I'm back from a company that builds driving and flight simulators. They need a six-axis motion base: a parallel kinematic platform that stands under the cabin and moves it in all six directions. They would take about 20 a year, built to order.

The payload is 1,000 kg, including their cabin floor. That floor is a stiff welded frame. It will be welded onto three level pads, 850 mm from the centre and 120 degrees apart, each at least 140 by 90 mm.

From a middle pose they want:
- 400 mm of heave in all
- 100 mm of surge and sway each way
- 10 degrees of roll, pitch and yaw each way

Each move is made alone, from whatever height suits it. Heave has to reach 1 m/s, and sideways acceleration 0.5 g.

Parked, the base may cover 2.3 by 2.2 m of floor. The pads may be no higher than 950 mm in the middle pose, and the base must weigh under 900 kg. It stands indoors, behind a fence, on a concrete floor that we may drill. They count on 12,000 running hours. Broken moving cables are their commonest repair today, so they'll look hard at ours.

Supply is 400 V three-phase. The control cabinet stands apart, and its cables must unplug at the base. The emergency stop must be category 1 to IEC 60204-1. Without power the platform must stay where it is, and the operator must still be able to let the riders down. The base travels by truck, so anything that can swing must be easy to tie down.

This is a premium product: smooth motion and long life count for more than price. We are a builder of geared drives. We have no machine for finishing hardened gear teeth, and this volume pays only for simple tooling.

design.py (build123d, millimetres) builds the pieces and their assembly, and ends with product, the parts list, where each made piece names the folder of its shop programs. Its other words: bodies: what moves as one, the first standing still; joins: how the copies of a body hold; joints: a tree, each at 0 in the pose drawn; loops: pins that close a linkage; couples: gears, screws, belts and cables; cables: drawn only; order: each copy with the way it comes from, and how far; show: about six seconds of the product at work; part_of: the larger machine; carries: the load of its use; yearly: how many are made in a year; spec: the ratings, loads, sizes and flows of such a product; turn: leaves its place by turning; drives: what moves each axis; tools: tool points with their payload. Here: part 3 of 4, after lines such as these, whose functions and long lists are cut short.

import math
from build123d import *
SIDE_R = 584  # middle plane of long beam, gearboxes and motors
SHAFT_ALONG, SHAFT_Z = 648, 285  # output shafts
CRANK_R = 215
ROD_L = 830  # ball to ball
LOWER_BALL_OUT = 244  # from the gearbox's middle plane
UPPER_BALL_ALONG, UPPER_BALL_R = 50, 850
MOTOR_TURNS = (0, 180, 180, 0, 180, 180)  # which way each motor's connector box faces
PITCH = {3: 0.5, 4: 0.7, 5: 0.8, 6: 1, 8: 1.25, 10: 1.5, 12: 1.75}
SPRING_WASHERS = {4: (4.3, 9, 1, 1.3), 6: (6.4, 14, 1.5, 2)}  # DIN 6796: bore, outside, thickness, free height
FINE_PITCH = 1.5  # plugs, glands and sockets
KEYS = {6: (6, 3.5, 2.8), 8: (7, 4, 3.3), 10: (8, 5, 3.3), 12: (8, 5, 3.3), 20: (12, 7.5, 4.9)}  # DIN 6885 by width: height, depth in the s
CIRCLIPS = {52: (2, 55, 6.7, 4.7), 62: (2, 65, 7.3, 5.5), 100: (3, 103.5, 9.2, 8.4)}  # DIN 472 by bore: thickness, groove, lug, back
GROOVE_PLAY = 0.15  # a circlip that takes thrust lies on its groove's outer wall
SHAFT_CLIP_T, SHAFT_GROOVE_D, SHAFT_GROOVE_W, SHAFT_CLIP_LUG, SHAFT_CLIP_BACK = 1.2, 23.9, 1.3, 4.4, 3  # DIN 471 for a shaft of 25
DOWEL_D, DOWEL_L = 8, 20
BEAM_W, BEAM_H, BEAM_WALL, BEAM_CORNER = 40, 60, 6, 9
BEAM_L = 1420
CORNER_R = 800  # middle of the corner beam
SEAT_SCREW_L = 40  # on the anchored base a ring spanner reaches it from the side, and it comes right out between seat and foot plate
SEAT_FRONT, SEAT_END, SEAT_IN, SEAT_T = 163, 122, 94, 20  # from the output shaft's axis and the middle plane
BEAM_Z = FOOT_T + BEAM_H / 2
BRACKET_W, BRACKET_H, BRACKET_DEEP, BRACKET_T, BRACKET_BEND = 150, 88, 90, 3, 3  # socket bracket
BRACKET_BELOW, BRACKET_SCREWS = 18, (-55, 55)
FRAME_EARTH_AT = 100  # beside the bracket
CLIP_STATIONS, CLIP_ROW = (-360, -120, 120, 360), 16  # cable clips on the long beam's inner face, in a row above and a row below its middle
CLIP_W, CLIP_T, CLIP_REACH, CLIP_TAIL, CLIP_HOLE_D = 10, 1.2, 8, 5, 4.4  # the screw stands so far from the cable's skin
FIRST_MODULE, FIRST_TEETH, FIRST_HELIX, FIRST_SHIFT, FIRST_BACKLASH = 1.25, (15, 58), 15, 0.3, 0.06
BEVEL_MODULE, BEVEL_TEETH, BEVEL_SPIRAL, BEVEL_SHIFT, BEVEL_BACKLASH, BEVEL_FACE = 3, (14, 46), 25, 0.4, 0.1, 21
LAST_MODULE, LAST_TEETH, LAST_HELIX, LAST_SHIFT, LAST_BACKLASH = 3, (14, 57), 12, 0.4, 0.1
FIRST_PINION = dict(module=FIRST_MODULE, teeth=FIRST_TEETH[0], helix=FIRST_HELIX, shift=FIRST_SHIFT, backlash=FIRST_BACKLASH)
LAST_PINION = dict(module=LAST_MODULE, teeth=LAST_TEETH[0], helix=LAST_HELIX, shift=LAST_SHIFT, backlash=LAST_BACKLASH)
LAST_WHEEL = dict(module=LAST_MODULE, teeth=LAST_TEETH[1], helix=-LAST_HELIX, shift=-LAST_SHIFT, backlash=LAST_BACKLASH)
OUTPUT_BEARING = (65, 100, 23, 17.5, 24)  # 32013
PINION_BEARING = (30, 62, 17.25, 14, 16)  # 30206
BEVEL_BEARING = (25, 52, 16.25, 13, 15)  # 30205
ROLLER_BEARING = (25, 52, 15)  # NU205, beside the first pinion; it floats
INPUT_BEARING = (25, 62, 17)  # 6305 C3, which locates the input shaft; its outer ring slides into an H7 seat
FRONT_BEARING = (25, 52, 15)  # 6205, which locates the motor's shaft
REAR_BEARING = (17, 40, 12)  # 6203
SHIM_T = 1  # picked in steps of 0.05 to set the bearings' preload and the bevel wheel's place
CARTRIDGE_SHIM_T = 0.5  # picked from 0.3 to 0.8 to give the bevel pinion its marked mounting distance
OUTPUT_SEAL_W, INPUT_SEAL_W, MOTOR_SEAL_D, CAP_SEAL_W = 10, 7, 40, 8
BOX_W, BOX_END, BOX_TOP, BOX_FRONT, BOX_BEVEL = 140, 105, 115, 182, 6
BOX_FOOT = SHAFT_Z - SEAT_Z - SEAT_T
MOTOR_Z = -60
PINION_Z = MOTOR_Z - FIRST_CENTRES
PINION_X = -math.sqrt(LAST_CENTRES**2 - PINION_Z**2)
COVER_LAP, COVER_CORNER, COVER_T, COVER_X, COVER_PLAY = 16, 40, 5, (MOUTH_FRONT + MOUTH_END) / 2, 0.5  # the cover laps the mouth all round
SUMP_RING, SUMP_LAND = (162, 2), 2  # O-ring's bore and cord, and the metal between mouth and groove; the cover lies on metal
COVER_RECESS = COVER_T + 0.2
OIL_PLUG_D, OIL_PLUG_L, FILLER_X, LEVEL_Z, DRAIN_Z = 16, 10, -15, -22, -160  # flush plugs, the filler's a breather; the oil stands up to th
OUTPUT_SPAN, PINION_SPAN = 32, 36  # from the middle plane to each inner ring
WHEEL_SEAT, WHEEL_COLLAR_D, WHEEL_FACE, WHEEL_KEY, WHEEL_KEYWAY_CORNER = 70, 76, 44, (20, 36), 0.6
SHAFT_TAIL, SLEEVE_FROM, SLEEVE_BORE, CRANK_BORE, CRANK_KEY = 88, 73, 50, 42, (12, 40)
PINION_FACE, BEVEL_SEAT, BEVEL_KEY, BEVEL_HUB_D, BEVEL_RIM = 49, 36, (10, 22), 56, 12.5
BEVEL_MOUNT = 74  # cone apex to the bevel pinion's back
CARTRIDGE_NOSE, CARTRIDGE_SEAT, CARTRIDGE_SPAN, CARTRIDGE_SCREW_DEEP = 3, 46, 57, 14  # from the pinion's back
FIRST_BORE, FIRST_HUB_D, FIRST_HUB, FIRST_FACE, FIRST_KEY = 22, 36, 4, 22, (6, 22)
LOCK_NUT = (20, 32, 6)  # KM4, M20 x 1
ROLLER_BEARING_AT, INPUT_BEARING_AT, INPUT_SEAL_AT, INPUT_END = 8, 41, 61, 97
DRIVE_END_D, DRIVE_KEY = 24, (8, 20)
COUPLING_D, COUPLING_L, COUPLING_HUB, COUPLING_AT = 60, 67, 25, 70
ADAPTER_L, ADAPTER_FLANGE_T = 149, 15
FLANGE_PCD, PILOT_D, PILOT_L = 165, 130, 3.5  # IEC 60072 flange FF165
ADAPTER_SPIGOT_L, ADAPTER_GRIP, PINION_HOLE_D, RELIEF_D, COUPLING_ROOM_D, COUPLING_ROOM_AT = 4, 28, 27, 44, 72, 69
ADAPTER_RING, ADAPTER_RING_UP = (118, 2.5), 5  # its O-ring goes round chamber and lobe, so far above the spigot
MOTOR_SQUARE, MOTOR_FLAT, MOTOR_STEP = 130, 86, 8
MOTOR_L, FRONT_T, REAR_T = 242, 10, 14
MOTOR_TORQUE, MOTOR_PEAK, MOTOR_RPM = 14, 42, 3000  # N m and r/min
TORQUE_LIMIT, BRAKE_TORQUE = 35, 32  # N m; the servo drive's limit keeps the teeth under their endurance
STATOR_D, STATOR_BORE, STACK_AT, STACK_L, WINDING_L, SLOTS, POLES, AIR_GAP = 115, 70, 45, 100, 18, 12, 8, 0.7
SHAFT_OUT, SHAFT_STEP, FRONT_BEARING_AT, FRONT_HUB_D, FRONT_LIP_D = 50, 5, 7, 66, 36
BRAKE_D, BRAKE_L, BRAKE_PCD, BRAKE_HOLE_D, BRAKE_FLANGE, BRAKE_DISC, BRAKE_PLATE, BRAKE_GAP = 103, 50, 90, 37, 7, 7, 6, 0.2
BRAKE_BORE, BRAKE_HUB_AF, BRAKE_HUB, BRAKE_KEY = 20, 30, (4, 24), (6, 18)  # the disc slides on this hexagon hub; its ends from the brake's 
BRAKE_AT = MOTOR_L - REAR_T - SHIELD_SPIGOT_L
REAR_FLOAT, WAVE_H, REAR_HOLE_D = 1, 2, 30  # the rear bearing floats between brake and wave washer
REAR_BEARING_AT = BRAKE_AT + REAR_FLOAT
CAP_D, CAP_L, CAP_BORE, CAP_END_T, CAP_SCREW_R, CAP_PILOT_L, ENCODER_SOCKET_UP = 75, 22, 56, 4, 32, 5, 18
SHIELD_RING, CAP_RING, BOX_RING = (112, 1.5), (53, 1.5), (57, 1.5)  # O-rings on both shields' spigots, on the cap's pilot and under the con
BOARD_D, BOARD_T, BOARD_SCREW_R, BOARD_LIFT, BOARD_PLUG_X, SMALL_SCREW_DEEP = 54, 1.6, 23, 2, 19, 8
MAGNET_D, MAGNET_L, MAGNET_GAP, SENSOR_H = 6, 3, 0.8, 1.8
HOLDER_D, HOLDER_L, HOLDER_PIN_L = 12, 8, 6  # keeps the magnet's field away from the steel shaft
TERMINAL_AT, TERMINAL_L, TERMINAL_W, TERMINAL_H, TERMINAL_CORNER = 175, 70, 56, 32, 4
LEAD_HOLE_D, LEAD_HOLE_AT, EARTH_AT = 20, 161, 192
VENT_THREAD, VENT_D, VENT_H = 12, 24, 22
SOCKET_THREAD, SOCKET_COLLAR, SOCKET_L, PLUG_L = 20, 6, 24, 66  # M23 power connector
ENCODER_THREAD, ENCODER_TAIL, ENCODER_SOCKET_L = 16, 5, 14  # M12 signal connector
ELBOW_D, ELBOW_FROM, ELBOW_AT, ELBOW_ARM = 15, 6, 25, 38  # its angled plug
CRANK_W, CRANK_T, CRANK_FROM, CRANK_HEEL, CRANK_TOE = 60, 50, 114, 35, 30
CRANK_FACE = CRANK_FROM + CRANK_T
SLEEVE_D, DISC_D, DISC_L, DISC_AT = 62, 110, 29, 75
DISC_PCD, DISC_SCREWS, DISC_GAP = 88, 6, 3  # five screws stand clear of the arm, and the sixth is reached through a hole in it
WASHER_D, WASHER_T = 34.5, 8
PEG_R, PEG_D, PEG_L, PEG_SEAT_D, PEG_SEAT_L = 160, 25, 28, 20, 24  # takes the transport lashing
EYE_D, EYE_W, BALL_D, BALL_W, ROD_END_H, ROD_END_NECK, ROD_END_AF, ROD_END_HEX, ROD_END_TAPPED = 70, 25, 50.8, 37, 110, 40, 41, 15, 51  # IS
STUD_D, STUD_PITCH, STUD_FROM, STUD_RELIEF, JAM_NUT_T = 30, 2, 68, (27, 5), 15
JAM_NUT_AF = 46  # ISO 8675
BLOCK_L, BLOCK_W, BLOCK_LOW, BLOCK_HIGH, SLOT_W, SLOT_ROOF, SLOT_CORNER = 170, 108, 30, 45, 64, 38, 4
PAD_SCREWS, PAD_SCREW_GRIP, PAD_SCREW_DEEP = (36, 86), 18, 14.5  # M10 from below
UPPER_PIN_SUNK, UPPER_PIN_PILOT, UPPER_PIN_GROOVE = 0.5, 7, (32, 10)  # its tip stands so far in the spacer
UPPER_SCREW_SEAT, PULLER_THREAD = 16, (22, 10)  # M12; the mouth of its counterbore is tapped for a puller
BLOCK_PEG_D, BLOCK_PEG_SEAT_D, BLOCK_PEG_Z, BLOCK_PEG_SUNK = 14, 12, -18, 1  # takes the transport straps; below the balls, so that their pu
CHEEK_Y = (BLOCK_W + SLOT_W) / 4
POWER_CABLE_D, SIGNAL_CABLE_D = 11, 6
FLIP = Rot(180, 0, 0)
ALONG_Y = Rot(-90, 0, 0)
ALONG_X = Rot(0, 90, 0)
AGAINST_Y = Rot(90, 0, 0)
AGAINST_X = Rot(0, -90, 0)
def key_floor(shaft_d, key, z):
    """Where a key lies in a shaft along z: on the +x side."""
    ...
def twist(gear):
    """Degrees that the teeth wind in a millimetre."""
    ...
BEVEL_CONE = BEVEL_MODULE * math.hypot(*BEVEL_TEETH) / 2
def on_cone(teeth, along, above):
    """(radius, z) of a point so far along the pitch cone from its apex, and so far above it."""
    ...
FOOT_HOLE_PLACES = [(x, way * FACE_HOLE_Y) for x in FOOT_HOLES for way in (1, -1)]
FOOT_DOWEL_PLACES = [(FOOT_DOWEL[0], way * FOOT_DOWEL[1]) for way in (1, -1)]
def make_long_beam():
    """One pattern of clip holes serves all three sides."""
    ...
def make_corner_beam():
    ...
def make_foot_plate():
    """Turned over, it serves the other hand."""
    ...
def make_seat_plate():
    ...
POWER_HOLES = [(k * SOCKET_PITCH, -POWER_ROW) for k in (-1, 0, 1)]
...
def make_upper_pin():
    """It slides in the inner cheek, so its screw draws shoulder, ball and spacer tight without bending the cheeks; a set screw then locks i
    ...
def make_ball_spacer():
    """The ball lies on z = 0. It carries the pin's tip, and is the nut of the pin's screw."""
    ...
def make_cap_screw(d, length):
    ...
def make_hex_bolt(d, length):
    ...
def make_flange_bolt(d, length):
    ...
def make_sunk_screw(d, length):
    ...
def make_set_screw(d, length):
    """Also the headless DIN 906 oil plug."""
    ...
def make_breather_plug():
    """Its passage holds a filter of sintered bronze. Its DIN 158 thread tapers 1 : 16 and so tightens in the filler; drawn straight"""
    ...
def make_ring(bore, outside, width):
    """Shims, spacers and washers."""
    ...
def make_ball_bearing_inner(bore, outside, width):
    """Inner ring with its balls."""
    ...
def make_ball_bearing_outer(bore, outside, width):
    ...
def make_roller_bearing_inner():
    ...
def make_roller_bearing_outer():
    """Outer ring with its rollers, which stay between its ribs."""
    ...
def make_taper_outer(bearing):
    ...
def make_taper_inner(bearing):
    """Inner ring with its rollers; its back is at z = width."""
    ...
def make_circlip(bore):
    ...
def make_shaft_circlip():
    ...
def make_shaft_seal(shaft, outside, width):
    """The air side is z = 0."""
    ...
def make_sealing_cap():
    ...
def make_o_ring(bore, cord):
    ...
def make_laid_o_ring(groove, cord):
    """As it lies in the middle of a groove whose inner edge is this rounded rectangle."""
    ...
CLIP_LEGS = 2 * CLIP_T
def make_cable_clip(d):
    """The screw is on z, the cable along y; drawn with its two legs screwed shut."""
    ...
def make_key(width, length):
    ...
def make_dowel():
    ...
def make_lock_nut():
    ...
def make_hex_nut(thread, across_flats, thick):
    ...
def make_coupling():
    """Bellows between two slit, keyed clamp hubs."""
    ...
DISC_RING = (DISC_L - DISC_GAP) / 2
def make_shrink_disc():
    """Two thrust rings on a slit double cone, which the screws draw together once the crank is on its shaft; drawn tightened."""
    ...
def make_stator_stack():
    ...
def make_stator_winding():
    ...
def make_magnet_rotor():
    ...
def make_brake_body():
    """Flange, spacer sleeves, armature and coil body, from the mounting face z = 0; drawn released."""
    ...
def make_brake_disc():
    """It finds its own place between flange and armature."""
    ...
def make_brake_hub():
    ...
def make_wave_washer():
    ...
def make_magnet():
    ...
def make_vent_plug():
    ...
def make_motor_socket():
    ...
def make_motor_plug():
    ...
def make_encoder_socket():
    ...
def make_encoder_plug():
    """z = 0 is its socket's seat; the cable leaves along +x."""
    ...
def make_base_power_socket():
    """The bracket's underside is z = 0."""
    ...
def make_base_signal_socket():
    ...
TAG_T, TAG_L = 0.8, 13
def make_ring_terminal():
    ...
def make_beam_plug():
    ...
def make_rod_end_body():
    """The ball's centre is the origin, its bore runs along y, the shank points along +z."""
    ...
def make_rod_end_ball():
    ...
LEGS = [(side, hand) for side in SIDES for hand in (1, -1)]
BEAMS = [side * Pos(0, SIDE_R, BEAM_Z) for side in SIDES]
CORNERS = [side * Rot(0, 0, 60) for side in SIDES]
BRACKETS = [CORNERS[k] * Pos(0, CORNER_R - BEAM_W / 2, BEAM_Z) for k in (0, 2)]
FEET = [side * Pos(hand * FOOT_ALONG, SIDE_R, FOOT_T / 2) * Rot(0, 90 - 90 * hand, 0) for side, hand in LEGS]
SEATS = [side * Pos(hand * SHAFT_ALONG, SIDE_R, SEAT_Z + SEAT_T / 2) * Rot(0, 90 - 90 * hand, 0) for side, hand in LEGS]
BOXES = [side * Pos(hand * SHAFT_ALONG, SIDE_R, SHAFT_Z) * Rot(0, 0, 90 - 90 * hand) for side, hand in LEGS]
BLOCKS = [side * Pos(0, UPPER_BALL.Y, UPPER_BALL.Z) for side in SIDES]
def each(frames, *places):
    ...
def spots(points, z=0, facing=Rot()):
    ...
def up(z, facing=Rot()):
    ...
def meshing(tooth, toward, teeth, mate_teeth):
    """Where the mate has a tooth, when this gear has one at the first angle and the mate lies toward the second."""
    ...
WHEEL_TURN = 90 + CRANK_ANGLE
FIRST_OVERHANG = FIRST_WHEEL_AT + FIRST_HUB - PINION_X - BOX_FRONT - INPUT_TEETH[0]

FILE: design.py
def gear_turns(hand):
    """How far pinion shaft, bevel pinion and input shaft stand turned; the bevel wheel lies on the crank's side in both hands."""
    wheel_tooth = WHEEL_TURN - hand * twist(LAST_WHEEL) * WHEEL_TEETH[0]
    pinion = meshing(wheel_tooth, math.degrees(math.atan2(-PINION_Z, PINION_X)), *LAST_TEETH[::-1]) - hand * twist(LAST_PINION) * PINION_TEETH[0]
    bevel = 90 * hand + 180 / BEVEL_TEETH[0] - (hand * pinion + 180) * BEVEL_TEETH[1] / BEVEL_TEETH[0]
    return pinion, bevel, meshing(bevel, 0, *FIRST_TEETH[::-1]) - twist(FIRST_PINION) * FIRST_OVERHANG


HANDS = [hand for _, hand in LEGS]
PINION_TURNS, BEVEL_TURNS, INPUT_TURNS = zip(*map(gear_turns, HANDS))
CRANKS = [box * ALONG_Y * Rot(0, 0, WHEEL_TURN) * Rot(90 - 90 * hand, 0, 0) for box, hand in zip(BOXES, HANDS)]
PINS = each(CRANKS, Pos(CRANK_R, 0, 0))
PINIONS = [box * Pos(PINION_X, 0, PINION_Z) * ALONG_Y * Rot(0, 0, turn) * Rot(90 + 90 * hand, 0, 0) for box, hand, turn in zip(BOXES, HANDS, PINION_TURNS)]
CARTRIDGES = each(BOXES, Pos(PINION_X - BEVEL_MOUNT, 0, PINION_Z) * AGAINST_X)
BEVELS = [cartridge * up(-BEVEL_MOUNT, Rot(0, 0, turn)) for cartridge, turn in zip(CARTRIDGES, BEVEL_TURNS)]
COVERS = each(BOXES, Pos(COVER_X, 0, COVER_RECESS - COVER_T - BOX_FOOT) * FLIP)
ADAPTERS = each(BOXES, Pos(-BOX_FRONT, 0, MOTOR_Z) * AGAINST_X)
INPUTS = [adapter * Rot(0, 0, turn) for adapter, turn in zip(ADAPTERS, INPUT_TURNS)]
FLANGES = each(ADAPTERS, up(ADAPTER_L))
MOTORS = [flange * Rot(0, 0, turn) for flange, turn in zip(FLANGES, MOTOR_TURNS)]
ROTORS = each(INPUTS, up(ADAPTER_L))
TERMINALS = each(MOTORS, Pos(0, MOTOR_SQUARE / 2, TERMINAL_AT) * ALONG_Y)
ENCODER_PORTS = each(FLANGES, Pos(ENCODER_SOCKET_UP, 0, MOTOR_L + CAP_L))
ELBOWS = [port * Rot(0, 0, 180 + 45 * hand) for port, hand in zip(ENCODER_PORTS, HANDS)]  # down and inward
FRAME_EARTHS = each(BRACKETS, Pos(FRAME_EARTH_AT, 0, 0) * AGAINST_Y)
EARTH_TAG = Pos(0, MOTOR_SQUARE / 2, EARTH_AT) * ALONG_Y * Rot(0, 0, 125)
OUTPUT_ENDS, PINION_ENDS = each(CRANKS, Rot(), FLIP), each(PINIONS, FLIP, Rot())
OUTPUT_BEARINGS = each(OUTPUT_ENDS, up(OUTPUT_SPAN + OUTPUT_BEARING[2], FLIP))
PINION_BEARINGS = each(PINION_ENDS, up(PINION_SPAN + PINION_BEARING[2], FLIP))
BEVEL_BEARINGS = each(CARTRIDGES, up(BEVEL_BEARING[2], FLIP), up(CARTRIDGE_SPAN - BEVEL_BEARING[2]))
PIN_WASHERS = each(PINS, up(CRANK_FROM, FLIP), up(LOWER_BALL_OUT + BALL_W / 2))
UPPER_BALLS = each(BLOCKS, *[Pos(hand * UPPER_BALL_ALONG, 0, 0) * ALONG_Y for hand in (1, -1)])
LOWER_BALLS = each(PINS, up(LOWER_BALL_OUT))


def way(frame, x=0, y=0, z=0):
    """A direction of the frame, as the base sees it."""
    return [round(v, 6) for v in (frame * Pos(x, y, z)).position - frame.position]


def point(frame, x=0, y=0, z=0):
    return [round(v, 4) for v in (frame * Pos(x, y, z)).position]


def rod_place(lower, upper, hand):
    """The rod's +x, with the vent, looks down."""
    along = (upper.position - lower.position).normalized()
    return Location(Plane(lower.position, x_dir=Vector(way(upper, z=-hand)).cross(along), z_dir=along))


RODS = [rod_place(lower, upper, hand) for lower, upper, hand in zip(LOWER_BALLS, UPPER_BALLS, HANDS)]
ROD_ENDS = each(RODS, Rot(), up(ROD_L, Rot(0, 180, 0)))
POWER_SOCKETS = each(BRACKETS, *spots(POWER_HOLES, BRACKET_H - BRACKET_T))
SIGNAL_SOCKETS = each(BRACKETS, *spots(SIGNAL_HOLES, BRACKET_H - BRACKET_T))
UPPER_PINS = each(UPPER_BALLS, up(UPPER_PIN_SUNK - BLOCK_W / 2))
SET_SCREW_L = 12

# A leg's two cables run along the upper row of clips to its own end of the beam (1), or along the lower row to the other end (-1)
SOCKET_OF_LEG, RUN_OF_LEG = (4, 3, 1, 2, 5, 6), (1, 1, 1, -1, -1, 1)
POWER_DOWN, SIGNAL_DOWN = 286, SHAFT_ALONG - BOX_FRONT - ADAPTER_L - MOTOR_L - CAP_L - ELBOW_AT  # where each comes down to the beam, well short of the crank's circle


def leg_clips(leg, run):
    """Places of a leg's power clips, signal clips and their screws. Two clips share a screw, back to back; the cable that joins the beam later lies on top."""
    side, hand = leg
    passed = lambda down: [along for along in CLIP_STATIONS[::run] if run * (along - down) > 0]
    seat = lambda along, clips: side * Pos(hand * along, SIDE_R - BEAM_W / 2, BEAM_Z + run * CLIP_ROW) * AGAINST_Y * up(clips * CLIP_LEGS)
    power, signal = passed(POWER_DOWN), passed(SIGNAL_DOWN)
    return ([seat(along, len(power) < len(signal)) * Rot(0, 0, 90 * run) for along in power], [seat(along, len(signal) < len(power)) * Rot(0, 0, -90 * run) for along in signal],
            [seat(along, (along in power) + (along in signal)) for along in max(power, signal, key=len)])


POWER_CLIPS, SIGNAL_CLIPS, CLIP_SCREWS = zip(*map(leg_clips, LEGS, RUN_OF_LEG))

if __name__ == "__main__":
    long_beam, corner_beam, seat_plate, foot_plate, beam_plug = make_long_beam(), make_corner_beam(), make_seat_plate(), make_foot_plate(), make_beam_plug()
    socket_bracket, power_socket, signal_socket = make_socket_bracket(), make_base_power_socket(), make_base_signal_socket()
    power_nut, signal_nut = make_hex_nut(BASE_POWER_THREAD, 30, 4), make_hex_nut(BASE_SIGNAL_THREAD, 19, 3)
    power_clip, signal_clip = make_cable_clip(POWER_CABLE_D), make_cable_clip(SIGNAL_CABLE_D)
    gear_housing, sump_cover, motor_adapter = make_gear_housing(), make_sump_cover(), make_motor_adapter()
    output_shaft, output_wheel, pinion_shaft, bevel_wheel = make_output_shaft(), make_output_wheel(), make_pinion_shaft(), make_bevel_wheel()
    bevel_pinion, pinion_cartridge, first_wheel, input_shaft = make_bevel_pinion(), make_pinion_cartridge(), make_first_wheel(), make_input_shaft()
    cartridge_shim, bearing_spacer, breather_plug = make_cartridge_shim(), make_bearing_spacer(), make_breather_plug()
    roller_outer, roller_inner, shaft_clip = make_roller_bearing_outer(), make_roller_bearing_inner(), make_shaft_circlip()
    output_cup, pinion_cup, bevel_cup = (make_taper_outer(size) for size in (OUTPUT_BEARING, PINION_BEARING, BEVEL_BEARING))
    output_cone, pinion_cone, bevel_cone = (make_taper_inner(size) for size in (OUTPUT_BEARING, PINION_BEARING, BEVEL_BEARING))
    input_outer, front_outer, rear_outer = (make_ball_bearing_outer(*size) for size in (INPUT_BEARING, FRONT_BEARING, REAR_BEARING))
    input_inner, front_inner, rear_inner = (make_ball_bearing_inner(*size) for size in (INPUT_BEARING, FRONT_BEARING, REAR_BEARING))
    output_shim, pinion_shim = (make_ring(size[1] - 10, size[1] - 0.2, SHIM_T) for size in (OUTPUT_BEARING, PINION_BEARING))
    output_clip, pinion_clip, roller_clip, input_clip, front_clip = (make_circlip(size[1]) for size in (OUTPUT_BEARING, PINION_BEARING, ROLLER_BEARING, INPUT_BEARING, FRONT_BEARING))
    output_seal, input_seal = make_shaft_seal(*OUTPUT_BEARING[:2], OUTPUT_SEAL_W), make_shaft_seal(*INPUT_BEARING[:2], INPUT_SEAL_W)
    motor_seal, sealing_cap = make_shaft_seal(FRONT_BEARING[0], MOTOR_SEAL_D, INPUT_SEAL_W), make_sealing_cap()
    adapter_ring, shield_ring, cap_ring = (make_o_ring(*size) for size in (ADAPTER_RING, SHIELD_RING, CAP_RING))
    sump_ring, box_ring = make_laid_o_ring(SUMP_GROOVE, SUMP_RING[1]), make_laid_o_ring(BOX_GROOVE, BOX_RING[1])

    wheel_key, crank_key, bevel_key, first_key, drive_key, brake_key = (make_key(*size) for size in (WHEEL_KEY, CRANK_KEY, BEVEL_KEY, FIRST_KEY, DRIVE_KEY, BRAKE_KEY))
    dowel, lock_nut, coupling, oil_plug = make_dowel(), make_lock_nut(), make_coupling(), make_set_screw(OIL_PLUG_D, OIL_PLUG_L)
    motor_case, front_shield, rear_shield, motor_shaft = make_motor_case(), make_front_shield(), make_rear_shield(), make_motor_shaft()
    stator_stack, stator_winding, magnet_rotor = make_stator_stack(), make_stator_winding(), make_magnet_rotor()
    brake_body, brake_disc, brake_hub, wave_washer, magnet = make_brake_body(), make_brake_disc(), make_brake_hub(), make_wave_washer(), make_magnet()
    encoder_board, board_spacer, encoder_cap, magnet_holder = make_encoder_board(), make_ring(BOARD_HOLE_D, 6, BOARD_LIFT), make_encoder_cap(), make_magnet_holder()
    encoder_socket, encoder_plug = make_encoder_socket(), make_encoder_plug()
    earth_washer, frame_earth_washer = (make_ring(*SPRING_WASHERS[d][:3]) for d in (4, 6))  # drawn pressed flat
    connector_box, motor_socket, motor_plug, vent_plug, ring_terminal = make_connector_box(), make_motor_socket(), make_motor_plug(), make_vent_plug(), make_ring_terminal()
    crank, shrink_disc, crank_pin, pin_washer, lashing_peg = make_crank(), make_shrink_disc(), make_crank_pin(), make_pin_washer(), make_lashing_peg()
    rod_tube, rod_plug, jam_nut = make_rod_tube(), make_rod_plug(), make_hex_nut(STUD_D, JAM_NUT_AF, JAM_NUT_T)
    rod_end_body, rod_end_ball = make_rod_end_body(), make_rod_end_ball()
    upper_block, block_peg, top_plate, upper_pin, ball_spacer, set_screw = make_upper_block(), make_block_peg(), make_top_plate(), make_upper_pin(), make_ball_spacer(), make_set_screw(8, SET_SCREW_L)
    m3x10, m3x25, m4x10, m4x12, m4x35, m5x20, m5x60 = (make_cap_screw(*size) for size in ((3, 10), (3, 25), (4, 10), (4, 12), (4, 35), (5, 20), (5, 60)))
    m6x10, m8x25, m8x45, m10x25, m10x30, m12x80 = (make_cap_screw(*size) for size in ((6, 10), (8, 25), (8, 45), (10, 25), (10, 30), (12, 80)))
    sunk_m5x16, sunk_m10x25, hex_m6x10, seat_screw = make_sunk_screw(5, 16), make_sunk_screw(10, 25), make_hex_bolt(6, 10), make_flange_bolt(12, SEAT_SCREW_L)
    assembly = Compound(children=[
        *[at * long_beam for at in BEAMS],  # Long beam
        *[at * corner_beam for at in each(CORNERS, Pos(0, CORNER_R, BEAM_Z))],  # Corner beam
        *[at * seat_plate for at in SEATS],  # Seat plate
        *[at * foot_plate for at in FEET],  # Foot plate
        *[at * beam_plug for at in each(BEAMS, ALONG_X * up(BEAM_L / 2), AGAINST_X * up(BEAM_L / 2))],  # Beam plug
        *[at * socket_bracket for at in BRACKETS],  # Socket bracket
        *[at * m6x10 for at in each(BRACKETS, *[Pos(x, -BRACKET_T, 0) * AGAINST_Y for x in BRACKET_SCREWS])],  # Bracket screw
        *[at * frame_earth_washer for at in FRAME_EARTHS],  # Frame earth washer
        *[at * hex_m6x10 for at in each(FRAME_EARTHS, up(SPRING_WASHERS[6][2]))],  # Frame earth bolt
        *[at * power_socket for at in POWER_SOCKETS],  # Power inlet
        *[at * power_nut for at in each(POWER_SOCKETS, up(BRACKET_T))],  # Power inlet nut
        *[at * signal_socket for at in SIGNAL_SOCKETS],  # Signal socket
        *[at * signal_nut for at in each(SIGNAL_SOCKETS, up(BRACKET_T))],  # Signal socket nut
        *[at * power_clip for clips in POWER_CLIPS for at in clips],  # Power cable clip
        *[at * signal_clip for clips in SIGNAL_CLIPS for at in clips],  # Signal cable clip
        *[at * m4x12 for screws in CLIP_SCREWS for at in screws],  # Clip screw
        *[at * gear_housing for at in BOXES],  # Gear housing
        *[at * seat_screw for at in each(BOXES, *spots(FOOT_HOLE_PLACES, -BOX_FOOT - SEAT_T, FLIP))],  # Seat screw
        *[at * dowel for at in each(BOXES, *spots(FOOT_DOWEL_PLACES, -BOX_FOOT - DOWEL_L / 2))],  # Seat dowel
        *[at * sump_cover for at in COVERS],  # Sump cover
        *[at * sump_ring for at in each(COVERS, up(-COVER_T - SUMP_GROOVE_DEEP / 2))],  # Sump O-ring
        *[at * sunk_m5x16 for at in each(COVERS, *spots(COVER_SCREW_PLACES))],  # Cover screw
        *[at * oil_plug for at in each(BOXES, *OIL_PORTS)],  # Oil plug
        *[at * breather_plug for at in each(BOXES, FILLER)],  # Breather plug
        *[at * output_shaft for at in CRANKS],  # Output shaft
        *[at * output_wheel for at in CRANKS],  # Output wheel
        *[at * wheel_key for at in each(CRANKS, key_floor(WHEEL_SEAT, WHEEL_KEY, WHEEL_KEY_AT))],  # Wheel key
        *[at * output_cup for at in OUTPUT_BEARINGS],  # Output bearing cup
        *[at * output_cone for at in OUTPUT_BEARINGS],  # Output bearing cone
        *[at * output_shim for at in each(OUTPUT_ENDS, up(OUTPUT_CLIP_AT - SHIM_T))],  # Output shim
        *[at * output_clip for at in each(OUTPUT_ENDS, up(OUTPUT_CLIP_AT))],  # Output circlip
        *[at * output_seal for at in each(OUTPUT_ENDS, up(BOX_W / 2, FLIP))],  # Output seal
        *[at * pinion_shaft for at in PINIONS],  # Pinion shaft
        *[at * bevel_wheel for at in each(PINIONS, FLIP)],  # Bevel wheel
        *[at * bevel_key for at in each(PINIONS, key_floor(BEVEL_SEAT, BEVEL_KEY, BEVEL_KEY_AT))],  # Bevel wheel key
        *[at * pinion_cup for at in PINION_BEARINGS],  # Pinion bearing cup
        *[at * pinion_cone for at in PINION_BEARINGS],  # Pinion bearing cone
        *[at * pinion_shim for at in each(PINION_ENDS, up(PINION_CLIP_AT - SHIM_T))],  # Pinion shim
        *[at * pinion_clip for at in each(PINION_ENDS, up(PINION_CLIP_AT))],  # Pinion circlip
        *[at * sealing_cap for at in each(PINION_ENDS, up(BOX_W / 2, FLIP))],  # Sealing cap
        *[at * bevel_pinion for at in BEVELS],  # Bevel pinion
        *[at * pinion_cartridge for at in CARTRIDGES],  # Pinion cartridge
        *[at * bevel_cup for at in BEVEL_BEARINGS],  # Bevel bearing cup
        *[at * bevel_cone for at in BEVEL_BEARINGS],  # Bevel bearing cone
        *[at * bearing_spacer for at in each(CARTRIDGES, up(BEARING_SPACER_AT))],  # Bearing spacer
        *[at * cartridge_shim for at in each(CARTRIDGES, up(CARTRIDGE_SEAT - CARTRIDGE_SHIM_T))],  # Cartridge shim
        *[at * m5x20 for at in each(CARTRIDGES, *spots(CARTRIDGE_SCREW_PLACES, CARTRIDGE_END))],  # Cartridge screw
        *[at * first_wheel for at in each(BEVELS, up(FIRST_WHEEL_AT))],  # First wheel
        *[at * first_key for at in each(BEVELS, key_floor(FIRST_BORE, FIRST_KEY, FIRST_KEY_AT))],  # First wheel key
        *[at * lock_nut for at in each(BEVELS, up(LOCK_NUT_AT))],  # Shaft nut
        *[at * motor_adapter for at in ADAPTERS],  # Motor adapter
        *[at * adapter_ring for at in each(ADAPTERS, Pos(*ADAPTER_RING_SPOT, ADAPTER_GROOVE_DEEP / 2))],  # Adapter O-ring
        *[at * dowel for at in each(ADAPTERS, Pos(*ADAPTER_DOWEL_SPOT, -DOWEL_L / 2))],  # Adapter dowel
        *[at * m8x45 for at in each(ADAPTERS, *spots(ADAPTER_SCREW_SPOTS, ADAPTER_GRIP))],  # Adapter screw
        *[at * oil_plug for at in each(ADAPTERS, CLAMP_HOLE)],  # Access plug
        *[at * input_shaft for at in INPUTS],  # Input shaft
        *[at * roller_outer for at in each(ADAPTERS, up(ROLLER_BEARING_AT))],  # Roller bearing outer ring
        *[at * roller_inner for at in each(ADAPTERS, up(ROLLER_BEARING_AT))],  # Roller bearing inner ring
        *[at * roller_clip for at in each(ADAPTERS, up(ROLLER_CLIP_AT))],  # Roller bearing circlip
        *[at * input_outer for at in each(ADAPTERS, up(INPUT_BEARING_AT))],  # Input bearing outer ring
        *[at * input_inner for at in each(ADAPTERS, up(INPUT_BEARING_AT))],  # Input bearing inner ring
        *[at * input_clip for at in each(ADAPTERS, up(INPUT_CLIP_AT))],  # Input circlip
        *[at * shaft_clip for at in each(INPUTS, up(INPUT_CLIP_AT))],  # Input shaft circlip
        *[at * input_seal for at in each(ADAPTERS, up(INPUT_SEAL_AT + INPUT_SEAL_W, FLIP))],  # Input seal
        *[at * drive_key for at in each(INPUTS, key_floor(DRIVE_END_D, DRIVE_KEY, INPUT_KEY_AT))],  # Input key
        *[at * coupling for at in each(INPUTS, up(COUPLING_AT))],  # Bellows coupling
        *[at * motor_case for at in MOTORS],  # Motor case
        *[at * front_shield for at in MOTORS],  # Front shield
        *[at * rear_shield for at in MOTORS],  # Rear shield
        *[at * shield_ring for at in each(MOTORS, up(FRONT_RING_AT), up(REAR_RING_AT))],  # Shield O-ring
        *[at * m5x20 for at in each(MOTORS, *spots(CASE_SCREW_PLACES, SHIELD_SCREW_SEAT, FLIP))],  # Front shield screw
        *[at * m5x20 for at in each(MOTORS, *spots(CASE_SCREW_PLACES, MOTOR_L - SHIELD_SCREW_SEAT))],  # Rear shield screw
        *[at * m10x25 for at in each(MOTORS, *spots(FLANGE_HOLE_PLACES, FRONT_T))],  # Flange screw
        *[at * stator_stack for at in each(MOTORS, up(STACK_AT))],  # Stator
        *[at * stator_winding for at in each(MOTORS, up(STACK_AT))],  # Stator winding
        *[at * magnet_rotor for at in each(ROTORS, up(ROTOR_AT))],  # Rotor
        *[at * motor_shaft for at in ROTORS],  # Motor shaft
        *[at * drive_key for at in each(ROTORS, key_floor(DRIVE_END_D, DRIVE_KEY, MOTOR_KEY_AT))],  # Motor key
        *[at * front_outer for at in each(MOTORS, up(FRONT_BEARING_AT))],  # Front bearing outer ring
        *[at * front_inner for at in each(MOTORS, up(FRONT_BEARING_AT))],  # Front bearing inner ring
        *[at * front_clip for at in each(MOTORS, up(FRONT_CLIP_AT))],  # Front circlip
        *[at * shaft_clip for at in each(ROTORS, up(FRONT_BEARING_AT - SHAFT_CLIP_T))],  # Motor shaft circlip
        *[at * rear_outer for at in each(MOTORS, up(REAR_BEARING_AT))],  # Rear bearing outer ring
        *[at * rear_inner for at in each(MOTORS, up(REAR_BEARING_AT))],  # Rear bearing inner ring
        *[at * wave_washer for at in each(MOTORS, up(REAR_SHOULDER - WAVE_H))],  # Wave washer
        *[at * motor_seal for at in each(MOTORS, up(INPUT_SEAL_W - PILOT_L, FLIP))],  # Motor seal
        *[at * brake_body for at in each(MOTORS, up(BRAKE_AT, FLIP))],  # Brake body
        *[at * brake_disc for at in each(ROTORS, up(BRAKE_AT, FLIP))],  # Brake disc
        *[at * brake_hub for at in each(ROTORS, up(BRAKE_AT, FLIP))],  # Brake hub
        *[at * brake_key for at in each(ROTORS, key_floor(BRAKE_BORE, BRAKE_KEY, BRAKE_KEY_AT))],  # Brake key
        *[at * m5x60 for at in each(MOTORS, *spots(BRAKE_SCREW_PLACES, BRAKE_AT - BRAKE_L, FLIP))],  # Brake screw
        *[at * magnet_holder for at in each(ROTORS, up(MOTOR_SHAFT_END))],  # Magnet holder
        *[at * magnet for at in each(ROTORS, up(MOTOR_SHAFT_END + HOLDER_L - MAGNET_L))],  # Encoder magnet
        *[at * encoder_board for at in each(FLANGES, up(BOARD_AT, Rot(0, 0, 180)))],  # Encoder board
        *[at * board_spacer for at in each(FLANGES, *spots(BOARD_SCREW_PLACES, BOARD_AT - BOARD_LIFT))],  # Board spacer
        *[at * m3x10 for at in each(FLANGES, *spots(BOARD_SCREW_PLACES, BOARD_AT + BOARD_T))],  # Board screw
        *[at * encoder_cap for at in each(FLANGES, up(MOTOR_L))],  # Encoder cap
        *[at * cap_ring for at in each(FLANGES, up(CAP_RING_AT))],  # Cap O-ring
        *[at * m3x25 for at in each(FLANGES, *spots(CAP_SCREW_PLACES, MOTOR_L + CAP_L - CAP_SCREW_SEAT))],  # Cap screw
        *[at * encoder_socket for at in ENCODER_PORTS],  # Encoder socket
        *[at * encoder_plug for at in ELBOWS],  # Encoder plug
        *[at * ring_terminal for at in each(MOTORS, EARTH_TAG)],  # Earth terminal
        *[at * earth_washer for at in each(MOTORS, EARTH_TAG * up(TAG_T))],  # Earth washer
        *[at * m4x10 for at in each(MOTORS, EARTH_TAG * up(TAG_T + SPRING_WASHERS[4][2]))],  # Earth screw
        *[at * connector_box for at in TERMINALS],  # Connector box
        *[at * box_ring for at in each(TERMINALS, up(BOX_GROOVE_DEEP / 2))],  # Box O-ring
        *[at * m4x35 for at in each(TERMINALS, *spots(TERMINAL_SCREW_PLACES, TERMINAL_H - TERMINAL_SCREW_SEAT))],  # Box screw
        *[at * motor_socket for at in each(TERMINALS, SOCKET_PORT)],  # Motor socket
        *[at * motor_plug for at in each(TERMINALS, SOCKET_PORT * up(SOCKET_COLLAR))],  # Motor plug
        *[at * vent_plug for at in each(TERMINALS, VENT_PORT)],  # Vent plug
        *[at * crank for at in CRANKS],  # Crank
        *[at * crank_key for at in each(CRANKS, key_floor(CRANK_BORE, CRANK_KEY, CRANK_KEY_AT))],  # Crank key
        *[at * shrink_disc for at in each(CRANKS, up(DISC_AT))],  # Shrink disc
        *[at * m8x25 for at in each(CRANKS, *spots(DISC_SCREW_PLACES, DISC_AT + DISC_L))],  # Disc screw
        *[at * crank_pin for at in PINS],  # Crank pin
        *[at * pin_washer for at in PIN_WASHERS],  # Pin washer
        *[at * sunk_m10x25 for at in each(PIN_WASHERS, up(WASHER_T))],  # Pin screw
        *[at * lashing_peg for at in each(CRANKS, Pos(PEG_R, 0, CRANK_FACE))],  # Lashing peg
        *[at * rod_tube for at in each(RODS, up(ROD_L / 2))],  # Rod tube
        *[at * rod_plug for at in ROD_ENDS],  # Rod plug
        *[at * jam_nut for at in each(ROD_ENDS, up(ROD_END_H))],  # Jam nut
        *[at * rod_end_body for at in ROD_ENDS],  # Rod end
        *[at * rod_end_ball for at in LOWER_BALLS],  # Lower ball
        *[at * rod_end_ball for at in UPPER_BALLS],  # Upper ball
        *[at * upper_block for at in BLOCKS],  # Upper block
        *[at * block_peg for at in each(BLOCKS, Pos(0, 0, BLOCK_PEG_Z) * ALONG_Y)],  # Block peg
        *[at * top_plate for at in each(BLOCKS, up(BLOCK_HIGH))],  # Top plate
        *[at * m10x30 for at in each(BLOCKS, *spots(PAD_SCREW_PLACES, BLOCK_HIGH - PAD_SCREW_GRIP, FLIP))],  # Top plate screw
        *[at * upper_pin for at in UPPER_PINS],  # Upper pin
        *[at * m12x80 for at in each(UPPER_PINS, up(UPPER_SCREW_SEAT, FLIP))],  # Upper pin screw
        *[at * ball_spacer for at in each(UPPER_BALLS, up(BALL_W / 2))],  # Ball spacer
        *[at * set_screw for at in each(UPPER_BALLS, Pos(0, UPPER_PIN_GROOVE[0] / 2 + SET_SCREW_L, -CHEEK_Y) * ALONG_Y)],  # Pin set screw
    ])


# ======== The product

BLUE, FRAME_GREY, PLATE_GREY, MOTOR_GREY, ROD_GREY, BLOCK_GREY, PALE = (f"#{colour} paint" for colour in ("2466a8", "8a8896", "565b58", "b4b4bc", "8e8c88", "909096", "d2d2d4"))
BLUE_RUBBER = "#2466a8 plastic"
S235, S355, IRON, CASE_STEEL, ALLOY_STEEL, ALUMINIUM = "mild steel S235", "structural steel S355", "cast iron", "case-hardening steel 16MnCr5", "alloy steel 42CrMo4", "aluminium 6061-T6"


def thread(male, d, pitch, start, end, x=0, y=0):
    return {"male": male, "d": d, "pitch": pitch, "from": [x, y, start], "to": [x, y, end]}


def bought(name, material, finish, grams, *threads):
    return {"bought": name, "material": material, "finish": finish, "grams": grams, **({"threads": list(threads)} if threads else {})}


def taper_bearing(name, number, size, cup_grams, cone_grams):
    sold_as = "taper roller bearing {}, {} x {} x {}".format(number, *size)
    return {f"{name} bearing {ring}": bought(sold_as, "bearing steel 100Cr6", "ground steel", grams) for ring, grams in (("cup", cup_grams), ("cone", cone_grams))}


def ball_bearing(name, number, size, outer_grams, inner_grams):
    sold_as = "deep groove ball bearing {}, {} x {} x {}".format(number, *size)
    return {f"{name} bearing {ring} ring": bought(sold_as, "bearing steel 100Cr6", "ground steel", grams) for ring, grams in (("outer", outer_grams), ("inner", inner_grams))}


def circlip(bore, grams):
    thick, groove = CIRCLIPS[bore][:2]
    return bought(f"bore circlip DIN 472 {bore} x {thick}, groove {groove} x {thick + GROOVE_PLAY}", "spring steel", "blackened steel", grams)


def spring_washer(d):
    return bought("conical spring washer DIN 6796 M{}, {} x {} x {}, {} high when free".format(d, *SPRING_WASHERS[d]), "spring steel", "zinc steel", round(0.005 * SPRING_WASHERS[d][1] ** 2 * SPRING_WASHERS[d][2], 1))


def parallel_key(width, length):
    return bought(f"parallel key DIN6885 A {width} x {KEYS[width][0]} x {length}, steel C45", "steel C45", "steel", round(width * KEYS[width][0] * length * 0.0073, 1))


MADE = {
    "Long beam": (S235, FRAME_GREY), "Corner beam": (S235, FRAME_GREY), "Seat plate": (S235, PLATE_GREY), "Foot plate": (S235, PLATE_GREY), "Socket bracket": (S235, FRAME_GREY),
    "Gear housing": (IRON, BLUE), "Motor adapter": (IRON, BLUE), "Sump cover": (S235, BLUE), "Pinion cartridge": ("steel C45", "steel"),
    "Cartridge shim": ("steel DC01", "steel"), "Bearing spacer": ("steel C45", "steel"),
    "Output shaft": (ALLOY_STEEL, "steel"), "Output wheel": (CASE_STEEL, "steel"), "Pinion shaft": (CASE_STEEL, "steel"), "First wheel": (CASE_STEEL, "steel"), "Input shaft": (CASE_STEEL, "steel"),
    "Motor case": ("aluminium 6063-T6", MOTOR_GREY), "Front shield": (ALUMINIUM, MOTOR_GREY), "Rear shield": (ALUMINIUM, MOTOR_GREY), "Encoder cap": (ALUMINIUM, MOTOR_GREY),
    "Connector box": (ALUMINIUM, MOTOR_GREY), "Motor shaft": (ALLOY_STEEL, "steel"), "Magnet holder": (ALUMINIUM, "aluminium"), "Encoder board": ("FR4", "green"),
    "Crank": (ALLOY_STEEL, ROD_GREY), "Crank pin": (ALLOY_STEEL, "zinc steel"), "Pin washer": ("steel C45", "zinc steel"), "Lashing peg": ("steel C45", "zinc steel"),
    "Rod tube": (S355, ROD_GREY), "Rod plug": (S355, PALE), "Upper block": (S355, BLOCK_GREY), "Block peg": (ALLOY_STEEL, "zinc steel"), "Top plate": (S355, PALE), "Upper pin": (ALLOY_STEEL, "zinc steel"), "Ball spacer": ("steel C45", "zinc steel"),
}
# Screws go in with medium thread locker; the earth screws go dry on bare metal, and spring washers keep them tight. Seat screws take 85 N m, upper pin screws 70, which clamps each ball with 30 kN.
# O-rings are of NBR, greased. The motor's ball bearings are shielded and greased; those of the input shaft run in the gear oil.
STANDARD = {
    "Bracket screw": "ISO4762 M6x10", "Frame earth bolt": "ISO4017 M6x10", "Clip screw": "ISO4762 M4x12",
    "Seat dowel": "ISO2338 8x20", "Cover screw": "ISO10642 M5x16", "Cartridge screw": "ISO4762 M5x20",
    "Adapter O-ring": "ORING {}x{}".format(*ADAPTER_RING), "Shield O-ring": "ORING {}x{}".format(*SHIELD_RING), "Cap O-ring": "ORING {}x{}".format(*CAP_RING),
    "Adapter dowel": "ISO2338 8x20", "Adapter screw": "ISO4762 M8x45", "Front shield screw": "ISO4762 M5x20", "Rear shield screw": "ISO4762 M5x20",
    "Flange screw": "ISO4762 M10x25", "Brake screw": "ISO4762 M5x60", "Board screw": "ISO4762 M3x10", "Cap screw": "ISO4762 M3x25", "Earth screw": "ISO4762 M4x10",
    "Box screw": "ISO4762 M4x35", "Disc screw": "ISO4762 M8x25", "Pin screw": "ISO10642 M10x25", "Top plate screw": "ISO4762 M10x30", "Upper pin screw": "ISO4762 M12x80", "Pin set screw": "ISO4026 M8x12",
}
FRAMELESS = f"frameless servo motor {STATOR_D} x {STACK_L}, 400 V 4.4 kW 9 A, {MOTOR_TORQUE} N m, {MOTOR_PEAK} N m peak, {MOTOR_RPM} r/min, with thermistor"
BRAKE = f"spring-applied servo holding brake {BRAKE_TORQUE} N m, 24 V 30 W, closing in 50 ms when switched on the DC side, bore 20"
BEVEL_SET = f"spiral bevel gear set, module {BEVEL_MODULE}, {BEVEL_TEETH[0]} : {BEVEL_TEETH[1]}, case-hardened and lapped"
SHAFT_CIRCLIP = bought(f"shaft circlip DIN 471 25 x {SHAFT_CLIP_T}, groove {SHAFT_GROOVE_D} x {SHAFT_GROOVE_W}", "spring steel", "blackened steel", 1.9)
ROD_END = "blackened rod end ISO 12240-4, size 30, tapped M30 x 2, 88 kN static"
TAPER_PLUG = bought("taper screw plug DIN906 M16x1.5, steel, hexagon socket 8", "steel", BLUE, 13, thread(True, OIL_PLUG_D, FINE_PITCH, 0, -OIL_PLUG_L))
UNITS = {
    "Beam plug": bought("tube end plug for tube 60 x 40 x 6", "polyethylene", "#b4b4bc plastic", 15),
    "Power inlet": bought("M23 bulkhead power connector, 8 pins, 630 V 30 A, with cable clamp", "nickel-plated brass", "nickel", 135, thread(True, BASE_POWER_THREAD, FINE_PITCH, 0, 10)),
    "Power inlet nut": bought("panel nut M25x1.5, brass", "brass", "nickel", 10, thread(False, BASE_POWER_THREAD, FINE_PITCH, 0, 4)),
    "Signal socket": bought("M12 bulkhead connector, 8 pins, 30 V 2 A, shielded, with cable clamp", "nickel-plated brass", "nickel", 40, thread(True, BASE_SIGNAL_THREAD, FINE_PITCH, 0, 12)),
    "Signal socket nut": bought("panel nut M16x1.5, brass", "brass", "nickel", 3, thread(False, BASE_SIGNAL_THREAD, FINE_PITCH, 0, 3)),
    "Power cable clip": bought(f"nylon P-clip {POWER_CABLE_D} mm, {CLIP_W} wide, M4, black", "PA66", "black plastic", 1.1),
    "Signal cable clip": bought(f"nylon P-clip {SIGNAL_CABLE_D} mm, {CLIP_W} wide, M4, black", "PA66", "black plastic", 0.7),
    "Frame earth washer": spring_washer(6), "Earth washer": spring_washer(4),
    "Seat screw": bought(f"hex flange bolt M12 x {SEAT_SCREW_L}, class 8.8, zinc plated, DIN 6921", "steel, class 8.8", "zinc steel", 57, thread(True, 12, PITCH[12], 0, -SEAT_SCREW_L)),

    "Sump O-ring": bought("O-ring {} x {}, NBR 70, laid in an oblong groove".format(*SUMP_RING), "rubber NBR", "black rubber", 2),
    "Box O-ring": bought("O-ring {} x {}, NBR 70, laid in an oblong groove".format(*BOX_RING), "rubber NBR", "black rubber", 0.4),
    "Oil plug": TAPER_PLUG, "Access plug": TAPER_PLUG,
    "Breather plug": bought("flush breather plug M16x1.5 with sintered filter, taper thread as DIN906, hexagon socket 8", "brass", "blackened steel", 13, thread(True, OIL_PLUG_D, FINE_PITCH, 0, -OIL_PLUG_L)),
    "Roller bearing outer ring": bought("cylindrical roller bearing RNU205, an NU205 without its inner ring, 31.5 x 52 x 15", "bearing steel 100Cr6", "ground steel", 100),
    "Roller bearing inner ring": bought("inner ring of an NU205, 25 x 31.5 x 15", "bearing steel 100Cr6", "ground steel", 33),
    **ball_bearing("Input", "6305 C3", INPUT_BEARING, 120, 110), **ball_bearing("Front", "6205-2Z C3", FRONT_BEARING, 68, 61), **ball_bearing("Rear", "6203-2Z C3", REAR_BEARING, 35, 31),
    **taper_bearing("Output", 32013, OUTPUT_BEARING, 200, 420), **taper_bearing("Pinion", 30206, PINION_BEARING, 76, 154), **taper_bearing("Bevel", 30205, BEVEL_BEARING, 52, 98),
    "Output shim": bought("shim ring 90 x 100 x 1, steel, DIN 988", "steel", "steel", 11), "Pinion shim": bought("shim ring 52 x 62 x 1, steel, DIN 988", "steel", "steel", 7),
    "Output circlip": circlip(OUTPUT_BEARING[1], 42), "Pinion circlip": circlip(PINION_BEARING[1], 11), "Input circlip": circlip(INPUT_BEARING[1], 11),
    "Roller bearing circlip": circlip(ROLLER_BEARING[1], 8), "Front circlip": circlip(FRONT_BEARING[1], 8), "Input shaft circlip": SHAFT_CIRCLIP, "Motor shaft circlip": SHAFT_CIRCLIP,
    "Output seal": bought("rotary shaft seal 65 x 100 x 10, type A, nbr", "rubber", BLUE_RUBBER, 75),
    "Input seal": bought("rotary shaft seal 25 x 62 x 7, type A, fkm", "rubber", "black rubber", 32),
    "Motor seal": bought("rotary shaft seal 25 x 40 x 7, type A, nbr", "rubber", "black rubber", 12),
    "Sealing cap": bought("bore sealing cap 62 x 8, nbr on a steel case", "rubber", BLUE_RUBBER, 28),
    "Wheel key": parallel_key(*WHEEL_KEY), "Crank key": parallel_key(*CRANK_KEY), "Bevel wheel key": parallel_key(*BEVEL_KEY), "First wheel key": parallel_key(*FIRST_KEY),
    "Input key": parallel_key(*DRIVE_KEY), "Motor key": parallel_key(*DRIVE_KEY), "Brake key": parallel_key(*BRAKE_KEY),
    "Bevel wheel": bought(f"wheel of a {BEVEL_SET}", CASE_STEEL, "steel", 1460),
    "Bevel pinion": bought(f"pinion of a {BEVEL_SET}", CASE_STEEL, "steel", 520, thread(True, LOCK_NUT[0], 1, BEVEL_SHANK_END, LOCK_NUT_AT - 1)),
    "Shaft nut": bought("self-locking shaft nut KM4, M20 x 1", "steel", "blackened steel", 20, thread(False, LOCK_NUT[0], 1, 0, LOCK_NUT[2])),
    "Bellows coupling": bought("bellows coupling 60 N m, keyed clamp hubs, bores 24 and 24", "aluminium hubs, stainless steel bellows", "aluminium", 380),
    "Stator": bought(FRAMELESS, "laminated silicon steel", "steel", 3650), "Stator winding": bought(FRAMELESS, "copper, potted", "copper", 1750),
    "Rotor": bought(FRAMELESS, "laminated steel with neodymium magnets", "nickel", 1900),
    "Wave washer": {**bought("wave spring washer for bearing 6203, 39.6 x 33.2 x 0.5, 3 high when free, 70 N at 2", "spring steel", "blackened steel", 1.4), "flexible": True},
    "Brake body": bought(BRAKE, "steel", "zinc steel", 1800), "Brake disc": bought(BRAKE, "aluminium disc with linings", "black linings", 80),
    "Brake hub": bought("hexagon hub for the holding brake, 30 across flats, bore 20 with keyway", "steel", "steel", 70),
    "Board spacer": bought(f"spacer sleeve 3.2 x 6 x {BOARD_LIFT}, brass", "brass", "nickel", 0.35),
    "Encoder magnet": bought("neodymium disc magnet 6 x 3, N35SH, magnetised across its diameter", "neodymium", "nickel", 0.6),
    "Encoder socket": bought("M12 panel connector, 8 pins, 30 V 2 A, M16x1.5 with sealing ring, with leads and a keyed board plug", "nickel-plated brass", "nickel", 16, thread(True, ENCODER_THREAD, FINE_PITCH, 0, -ENCODER_TAIL),
                             thread(True, 12, 1, ENCODER_SOCKET_L, 4)),
    "Encoder plug": bought("angled M12 cable plug, 8 pins, 30 V 2 A, shielded, moulded on its cable", "TPU with a brass coupling nut", "grey plastic", 18, thread(False, 12, 1, ELBOW_FROM, ENCODER_SOCKET_L)),
    "Earth terminal": bought("ring terminal M4, 1.5 mm2, bare", "tinned copper", "tin", 0.9),
    "Motor socket": bought("M23 motor power socket, 8 pins, 630 V 30 A, M20x1.5 with sealing ring", "nickel-plated brass", "nickel", 60, thread(True, SOCKET_THREAD, FINE_PITCH, 0, -6), thread(True, 23, 1, SOCKET_L, SOCKET_COLLAR)),
    "Motor plug": bought("M23 motor power plug, 8 pins, 630 V 30 A, with coupling nut and cable clamp", "nickel-plated brass", "nickel", 130, thread(False, 23, 1, 0, SOCKET_L - SOCKET_COLLAR)),
    "Vent plug": bought("pressure compensation vent M12x1.5 with sealing ring, IP67", "PA6", "#b4b4bc plastic", 9, thread(True, VENT_THREAD, FINE_PITCH, 0, -8)),
    "Shrink disc": bought("clamping shrink disc 62 x 110, 2200 N m on a shaft of 50 with six M8 screws at 30 N m", "steel", PALE, 1240,
                          *[thread(False, 8, PITCH[8], DISC_RING, 0, round(x, 3), round(y, 3)) for x, y in DISC_SCREW_PLACES]),
    "Jam nut": bought("thin hexagon nut M30 x 2, ISO 8675, 46 across flats", "steel", "zinc steel", 135, thread(False, STUD_D, STUD_PITCH, 0, JAM_NUT_T)),
    "Rod end": bought(ROD_END, "steel", "blackened steel", 852, thread(False, STUD_D, STUD_PITCH, ROD_END_H, ROD_END_H - ROD_END_TAPPED)),
    "Lower ball": bought(ROD_END, "bearing steel", "chrome", 277), "Upper ball": bought(ROD_END, "bearing steel", "chrome", 277),
}

# Copies to a leg, or to a side, of the pieces that come more than once
SEVERAL = {
    **dict.fromkeys(("Seat dowel", "Oil plug", "Output bearing cup", "Output bearing cone", "Output shim", "Output circlip", "Output seal", "Pinion bearing cup", "Pinion bearing cone", "Pinion shim",
                     "Pinion circlip", "Sealing cap", "Bevel bearing cup", "Bevel bearing cone", "Shield O-ring", "Board spacer", "Board screw", "Cap screw",
                     "Pin washer", "Pin screw", "Rod plug", "Jam nut", "Rod end", "Bracket screw"), 2),
    **dict.fromkeys(("Seat screw", "Cartridge screw", "Adapter screw", "Front shield screw", "Rear shield screw", "Flange screw", "Box screw", "Top plate screw"), 4),
    "Cover screw": len(COVER_SCREW_PLACES), "Brake screw": len(BRAKE_SCREW_PLACES), "Disc screw": DISC_SCREWS,
}
NUMBERS = range(1, len(LEGS) + 1)


def copies(leg, *names):
    """The copies that these pieces have in one leg; a name that ends in /0 or /1 means the first or the second of them."""
    found = []
    for name, _, which in (name.partition("/") for name in names):
        count = SEVERAL.get(name, 1)
        found += [f"{name}-{(leg - 1) * count + k + 1}" for k in range(count) if which in ("", str(k))]
    return found


TURNING = {
    "crank": ("Crank", "Output shaft", "Output wheel", "Wheel key", "Output bearing cone", "Crank key", "Shrink disc", "Disc screw", "Crank pin", "Pin washer", "Pin screw", "Lashing peg", "Lower ball"),
    "pinion": ("Pinion shaft", "Bevel wheel", "Bevel wheel key", "Pinion bearing cone"),
    "bevel": ("Bevel pinion", "Bevel bearing cone", "Bearing spacer", "First wheel", "First wheel key", "Shaft nut"),
    "rotor": ("Motor shaft", "Rotor", "Motor key", "Front bearing inner ring", "Motor shaft circlip", "Rear bearing inner ring", "Brake disc", "Brake hub", "Brake key", "Magnet holder", "Encoder magnet",
              "Bellows coupling", "Input shaft", "Input key", "Roller bearing inner ring", "Input bearing inner ring", "Input shaft circlip"),
    "rod": ("Rod tube", "Rod plug", "Jam nut", "Rod end"),
}
LEG_JOINS = {
    "press": {
        "Seat plate": ("Seat dowel",), "Gear housing": ("Adapter dowel", "Output bearing cup", "Output seal", "Pinion bearing cup", "Sealing cap"), "Pinion cartridge": ("Bevel bearing cup",),
        "Output shaft": ("Output wheel", "Wheel key", "Output bearing cone", "Crank key", "Crank"), "Pinion shaft": ("Bevel wheel", "Bevel wheel key", "Pinion bearing cone"),
        "Bevel pinion": ("Bevel bearing cone", "First wheel key", "First wheel"), "Motor adapter": ("Roller bearing outer ring", "Input seal"),
        "Input shaft": ("Roller bearing inner ring", "Input bearing inner ring", "Input key"), "Front shield": ("Front bearing outer ring", "Motor seal"), "Motor case": ("Stator",),
        "Motor shaft": ("Rotor", "Motor key", "Brake key", "Brake hub", "Front bearing inner ring", "Rear bearing inner ring"), "Crank": ("Crank pin", "Lashing peg"),
    },
    "snap": {
        "Gear housing": ("Output circlip", "Pinion circlip"), "Motor adapter": ("Roller bearing circlip", "Input circlip"), "Input shaft": ("Input shaft circlip",),
        "Front shield": ("Front circlip",), "Motor shaft": ("Motor shaft circlip",),
    },
    "clamp": {"Bellows coupling": ("Input shaft", "Motor shaft"), "Shrink disc": ("Crank",)},
    "glue": {"Motor shaft": ("Magnet holder",), "Magnet holder": ("Encoder magnet",)},  # retaining compound for 180 C
    "weld": {"Rod tube": ("Rod plug",)},  # MAG, all round
}


def put(names, frame=None, travel=0, x=0, y=0, z=0, **more):
    return {"put": names, **({"from": way(frame, x, y, z), "travel": travel} if frame else {}), **more}


def group(name, *steps):
    return {"group": name, "steps": list(steps)}


def gearbox_steps(leg):
    of, box, axis = (lambda *names: copies(leg, *names)), BOXES[leg - 1], ADAPTERS[leg - 1]
    crank, pinion, bevel, drive = CRANKS[leg - 1], PINIONS[leg - 1], BEVELS[leg - 1], INPUTS[leg - 1]
    spiral_lead = 2 * math.pi * on_cone(BEVEL_TEETH[0], BEVEL_CONE - BEVEL_FACE / 2, 0)[0] / math.tan(math.radians(BEVEL_SPIRAL))
    # On the press, a fork through the sump and a sleeve through the far bore hold each wheel, until its shaft's shoulder meets it.
    steps = [
        put(of("Gear housing")),
        {"put": of("Output wheel"), "path": [way(crank, z=-WHEEL_KEY_AT), way(box, x=COVER_X), way(box, z=-300)]},
        put(of("Bevel wheel"), box, 170, z=-1),
        group(f"pinion shaft {leg}", put(of("Pinion shaft")), put(of("Bevel wheel key"), pinion, 20, x=1)),
        put([f"@pinion shaft {leg}"], pinion, 140, z=1, aside={of("Output wheel")[0]: way(box, z=8)}),
        group(f"output shaft {leg}", put(of("Output shaft")), put(of("Wheel key"), crank, 20, x=1)),
        put([f"@output shaft {leg}"], crank, 170, z=1, aside=dict.fromkeys(of("Pinion shaft", "Bevel wheel", "Bevel wheel key"), way(box, z=-4))),  # the pinion shaft still lies loose in its bores
    ]
    # All four bearings are pressed while the bores are open, each with an anvil through the far bore on its shaft's other end. Caps and seals go in last, once the shims have set the preload.
    bearings = [(f"{shaft} bearing cup", f"{shaft} bearing cone") for shaft in ("Pinion", "Output")]
    retainers = [(f"{shaft} {ring}",) for shaft in ("Pinion", "Output") for ring in ("shim", "circlip")]
    seals = [("Sealing cap",), ("Output seal",)]
    for end, out, stage in ((0, 1, bearings + retainers), (1, -1, bearings + retainers + seals), (0, 1, seals)):
        steps += [put(of(*[f"{name}/{end}" for name in names]), crank, 140, z=out) for names in stage]
    return steps + [
        # On the bench the pinion's head stands in a soft cup while cones and wheel are pressed on; the nut is tightened and the preload tried there. The cartridge then goes in and out whole.
        group(f"cartridge {leg}", put(of("Bevel pinion")), put(of("Bevel bearing cup/0", "Bevel bearing cone/0"), axis, 100, z=1), put(of("Bearing spacer"), axis, 100, z=1),
              put(of("Pinion cartridge"), axis, 100, z=1), put(of("Bevel bearing cup/1", "Bevel bearing cone/1"), axis, 60, z=1), put(of("First wheel key"), bevel, 20, x=1),
              put(of("First wheel"), axis, 50, z=1), put(of("Shaft nut"), axis, 30, z=1), put(of("Cartridge shim"), axis, 80, z=-1)),
        put([f"@cartridge {leg}"], axis, 130, z=1, lead=-round(spiral_lead), at=point(bevel)), put(of("Cartridge screw"), axis, 70, z=1),
        put(of("Sump O-ring"), box, 20, z=-1), put(of("Sump cover"), box, 20, z=-1), put(of("Cover screw"), box, 30, z=-1),
        put(of("Adapter dowel"), axis, 20, z=1),
        group(f"adapter {leg}", put(of("Motor adapter")), put(of("Roller bearing outer ring"), axis, 160, z=1), put(of("Roller bearing circlip"), axis, 140, z=1), put(of("Adapter O-ring"), axis, 20, z=-1)),
        put([f"@adapter {leg}"], axis, 30, z=1), put(of("Adapter screw"), axis, 180, z=1),
        group(f"input shaft {leg}", put(of("Input shaft")), put(of("Roller bearing inner ring"), axis, 70, z=-1),
              put(of("Input bearing outer ring", "Input bearing inner ring"), axis, 70, z=1), put(of("Input shaft circlip"), axis, 50, z=1)),
        put([f"@input shaft {leg}"], axis, 200, z=1, lead=round(360 / twist(FIRST_PINION), 1), at=point(axis)),  # slides in by hand, turning into mesh
        put(of("Input circlip"), axis, 100, z=1), put(of("Input seal"), axis, 100, z=1),
        {"put": of("Input key"), "path": [way(drive, x=8), way(drive, z=90)]},
        put(of("Oil plug"), box, 20, x=1), put(of("Breather plug"), box, 20, z=1),
    ]
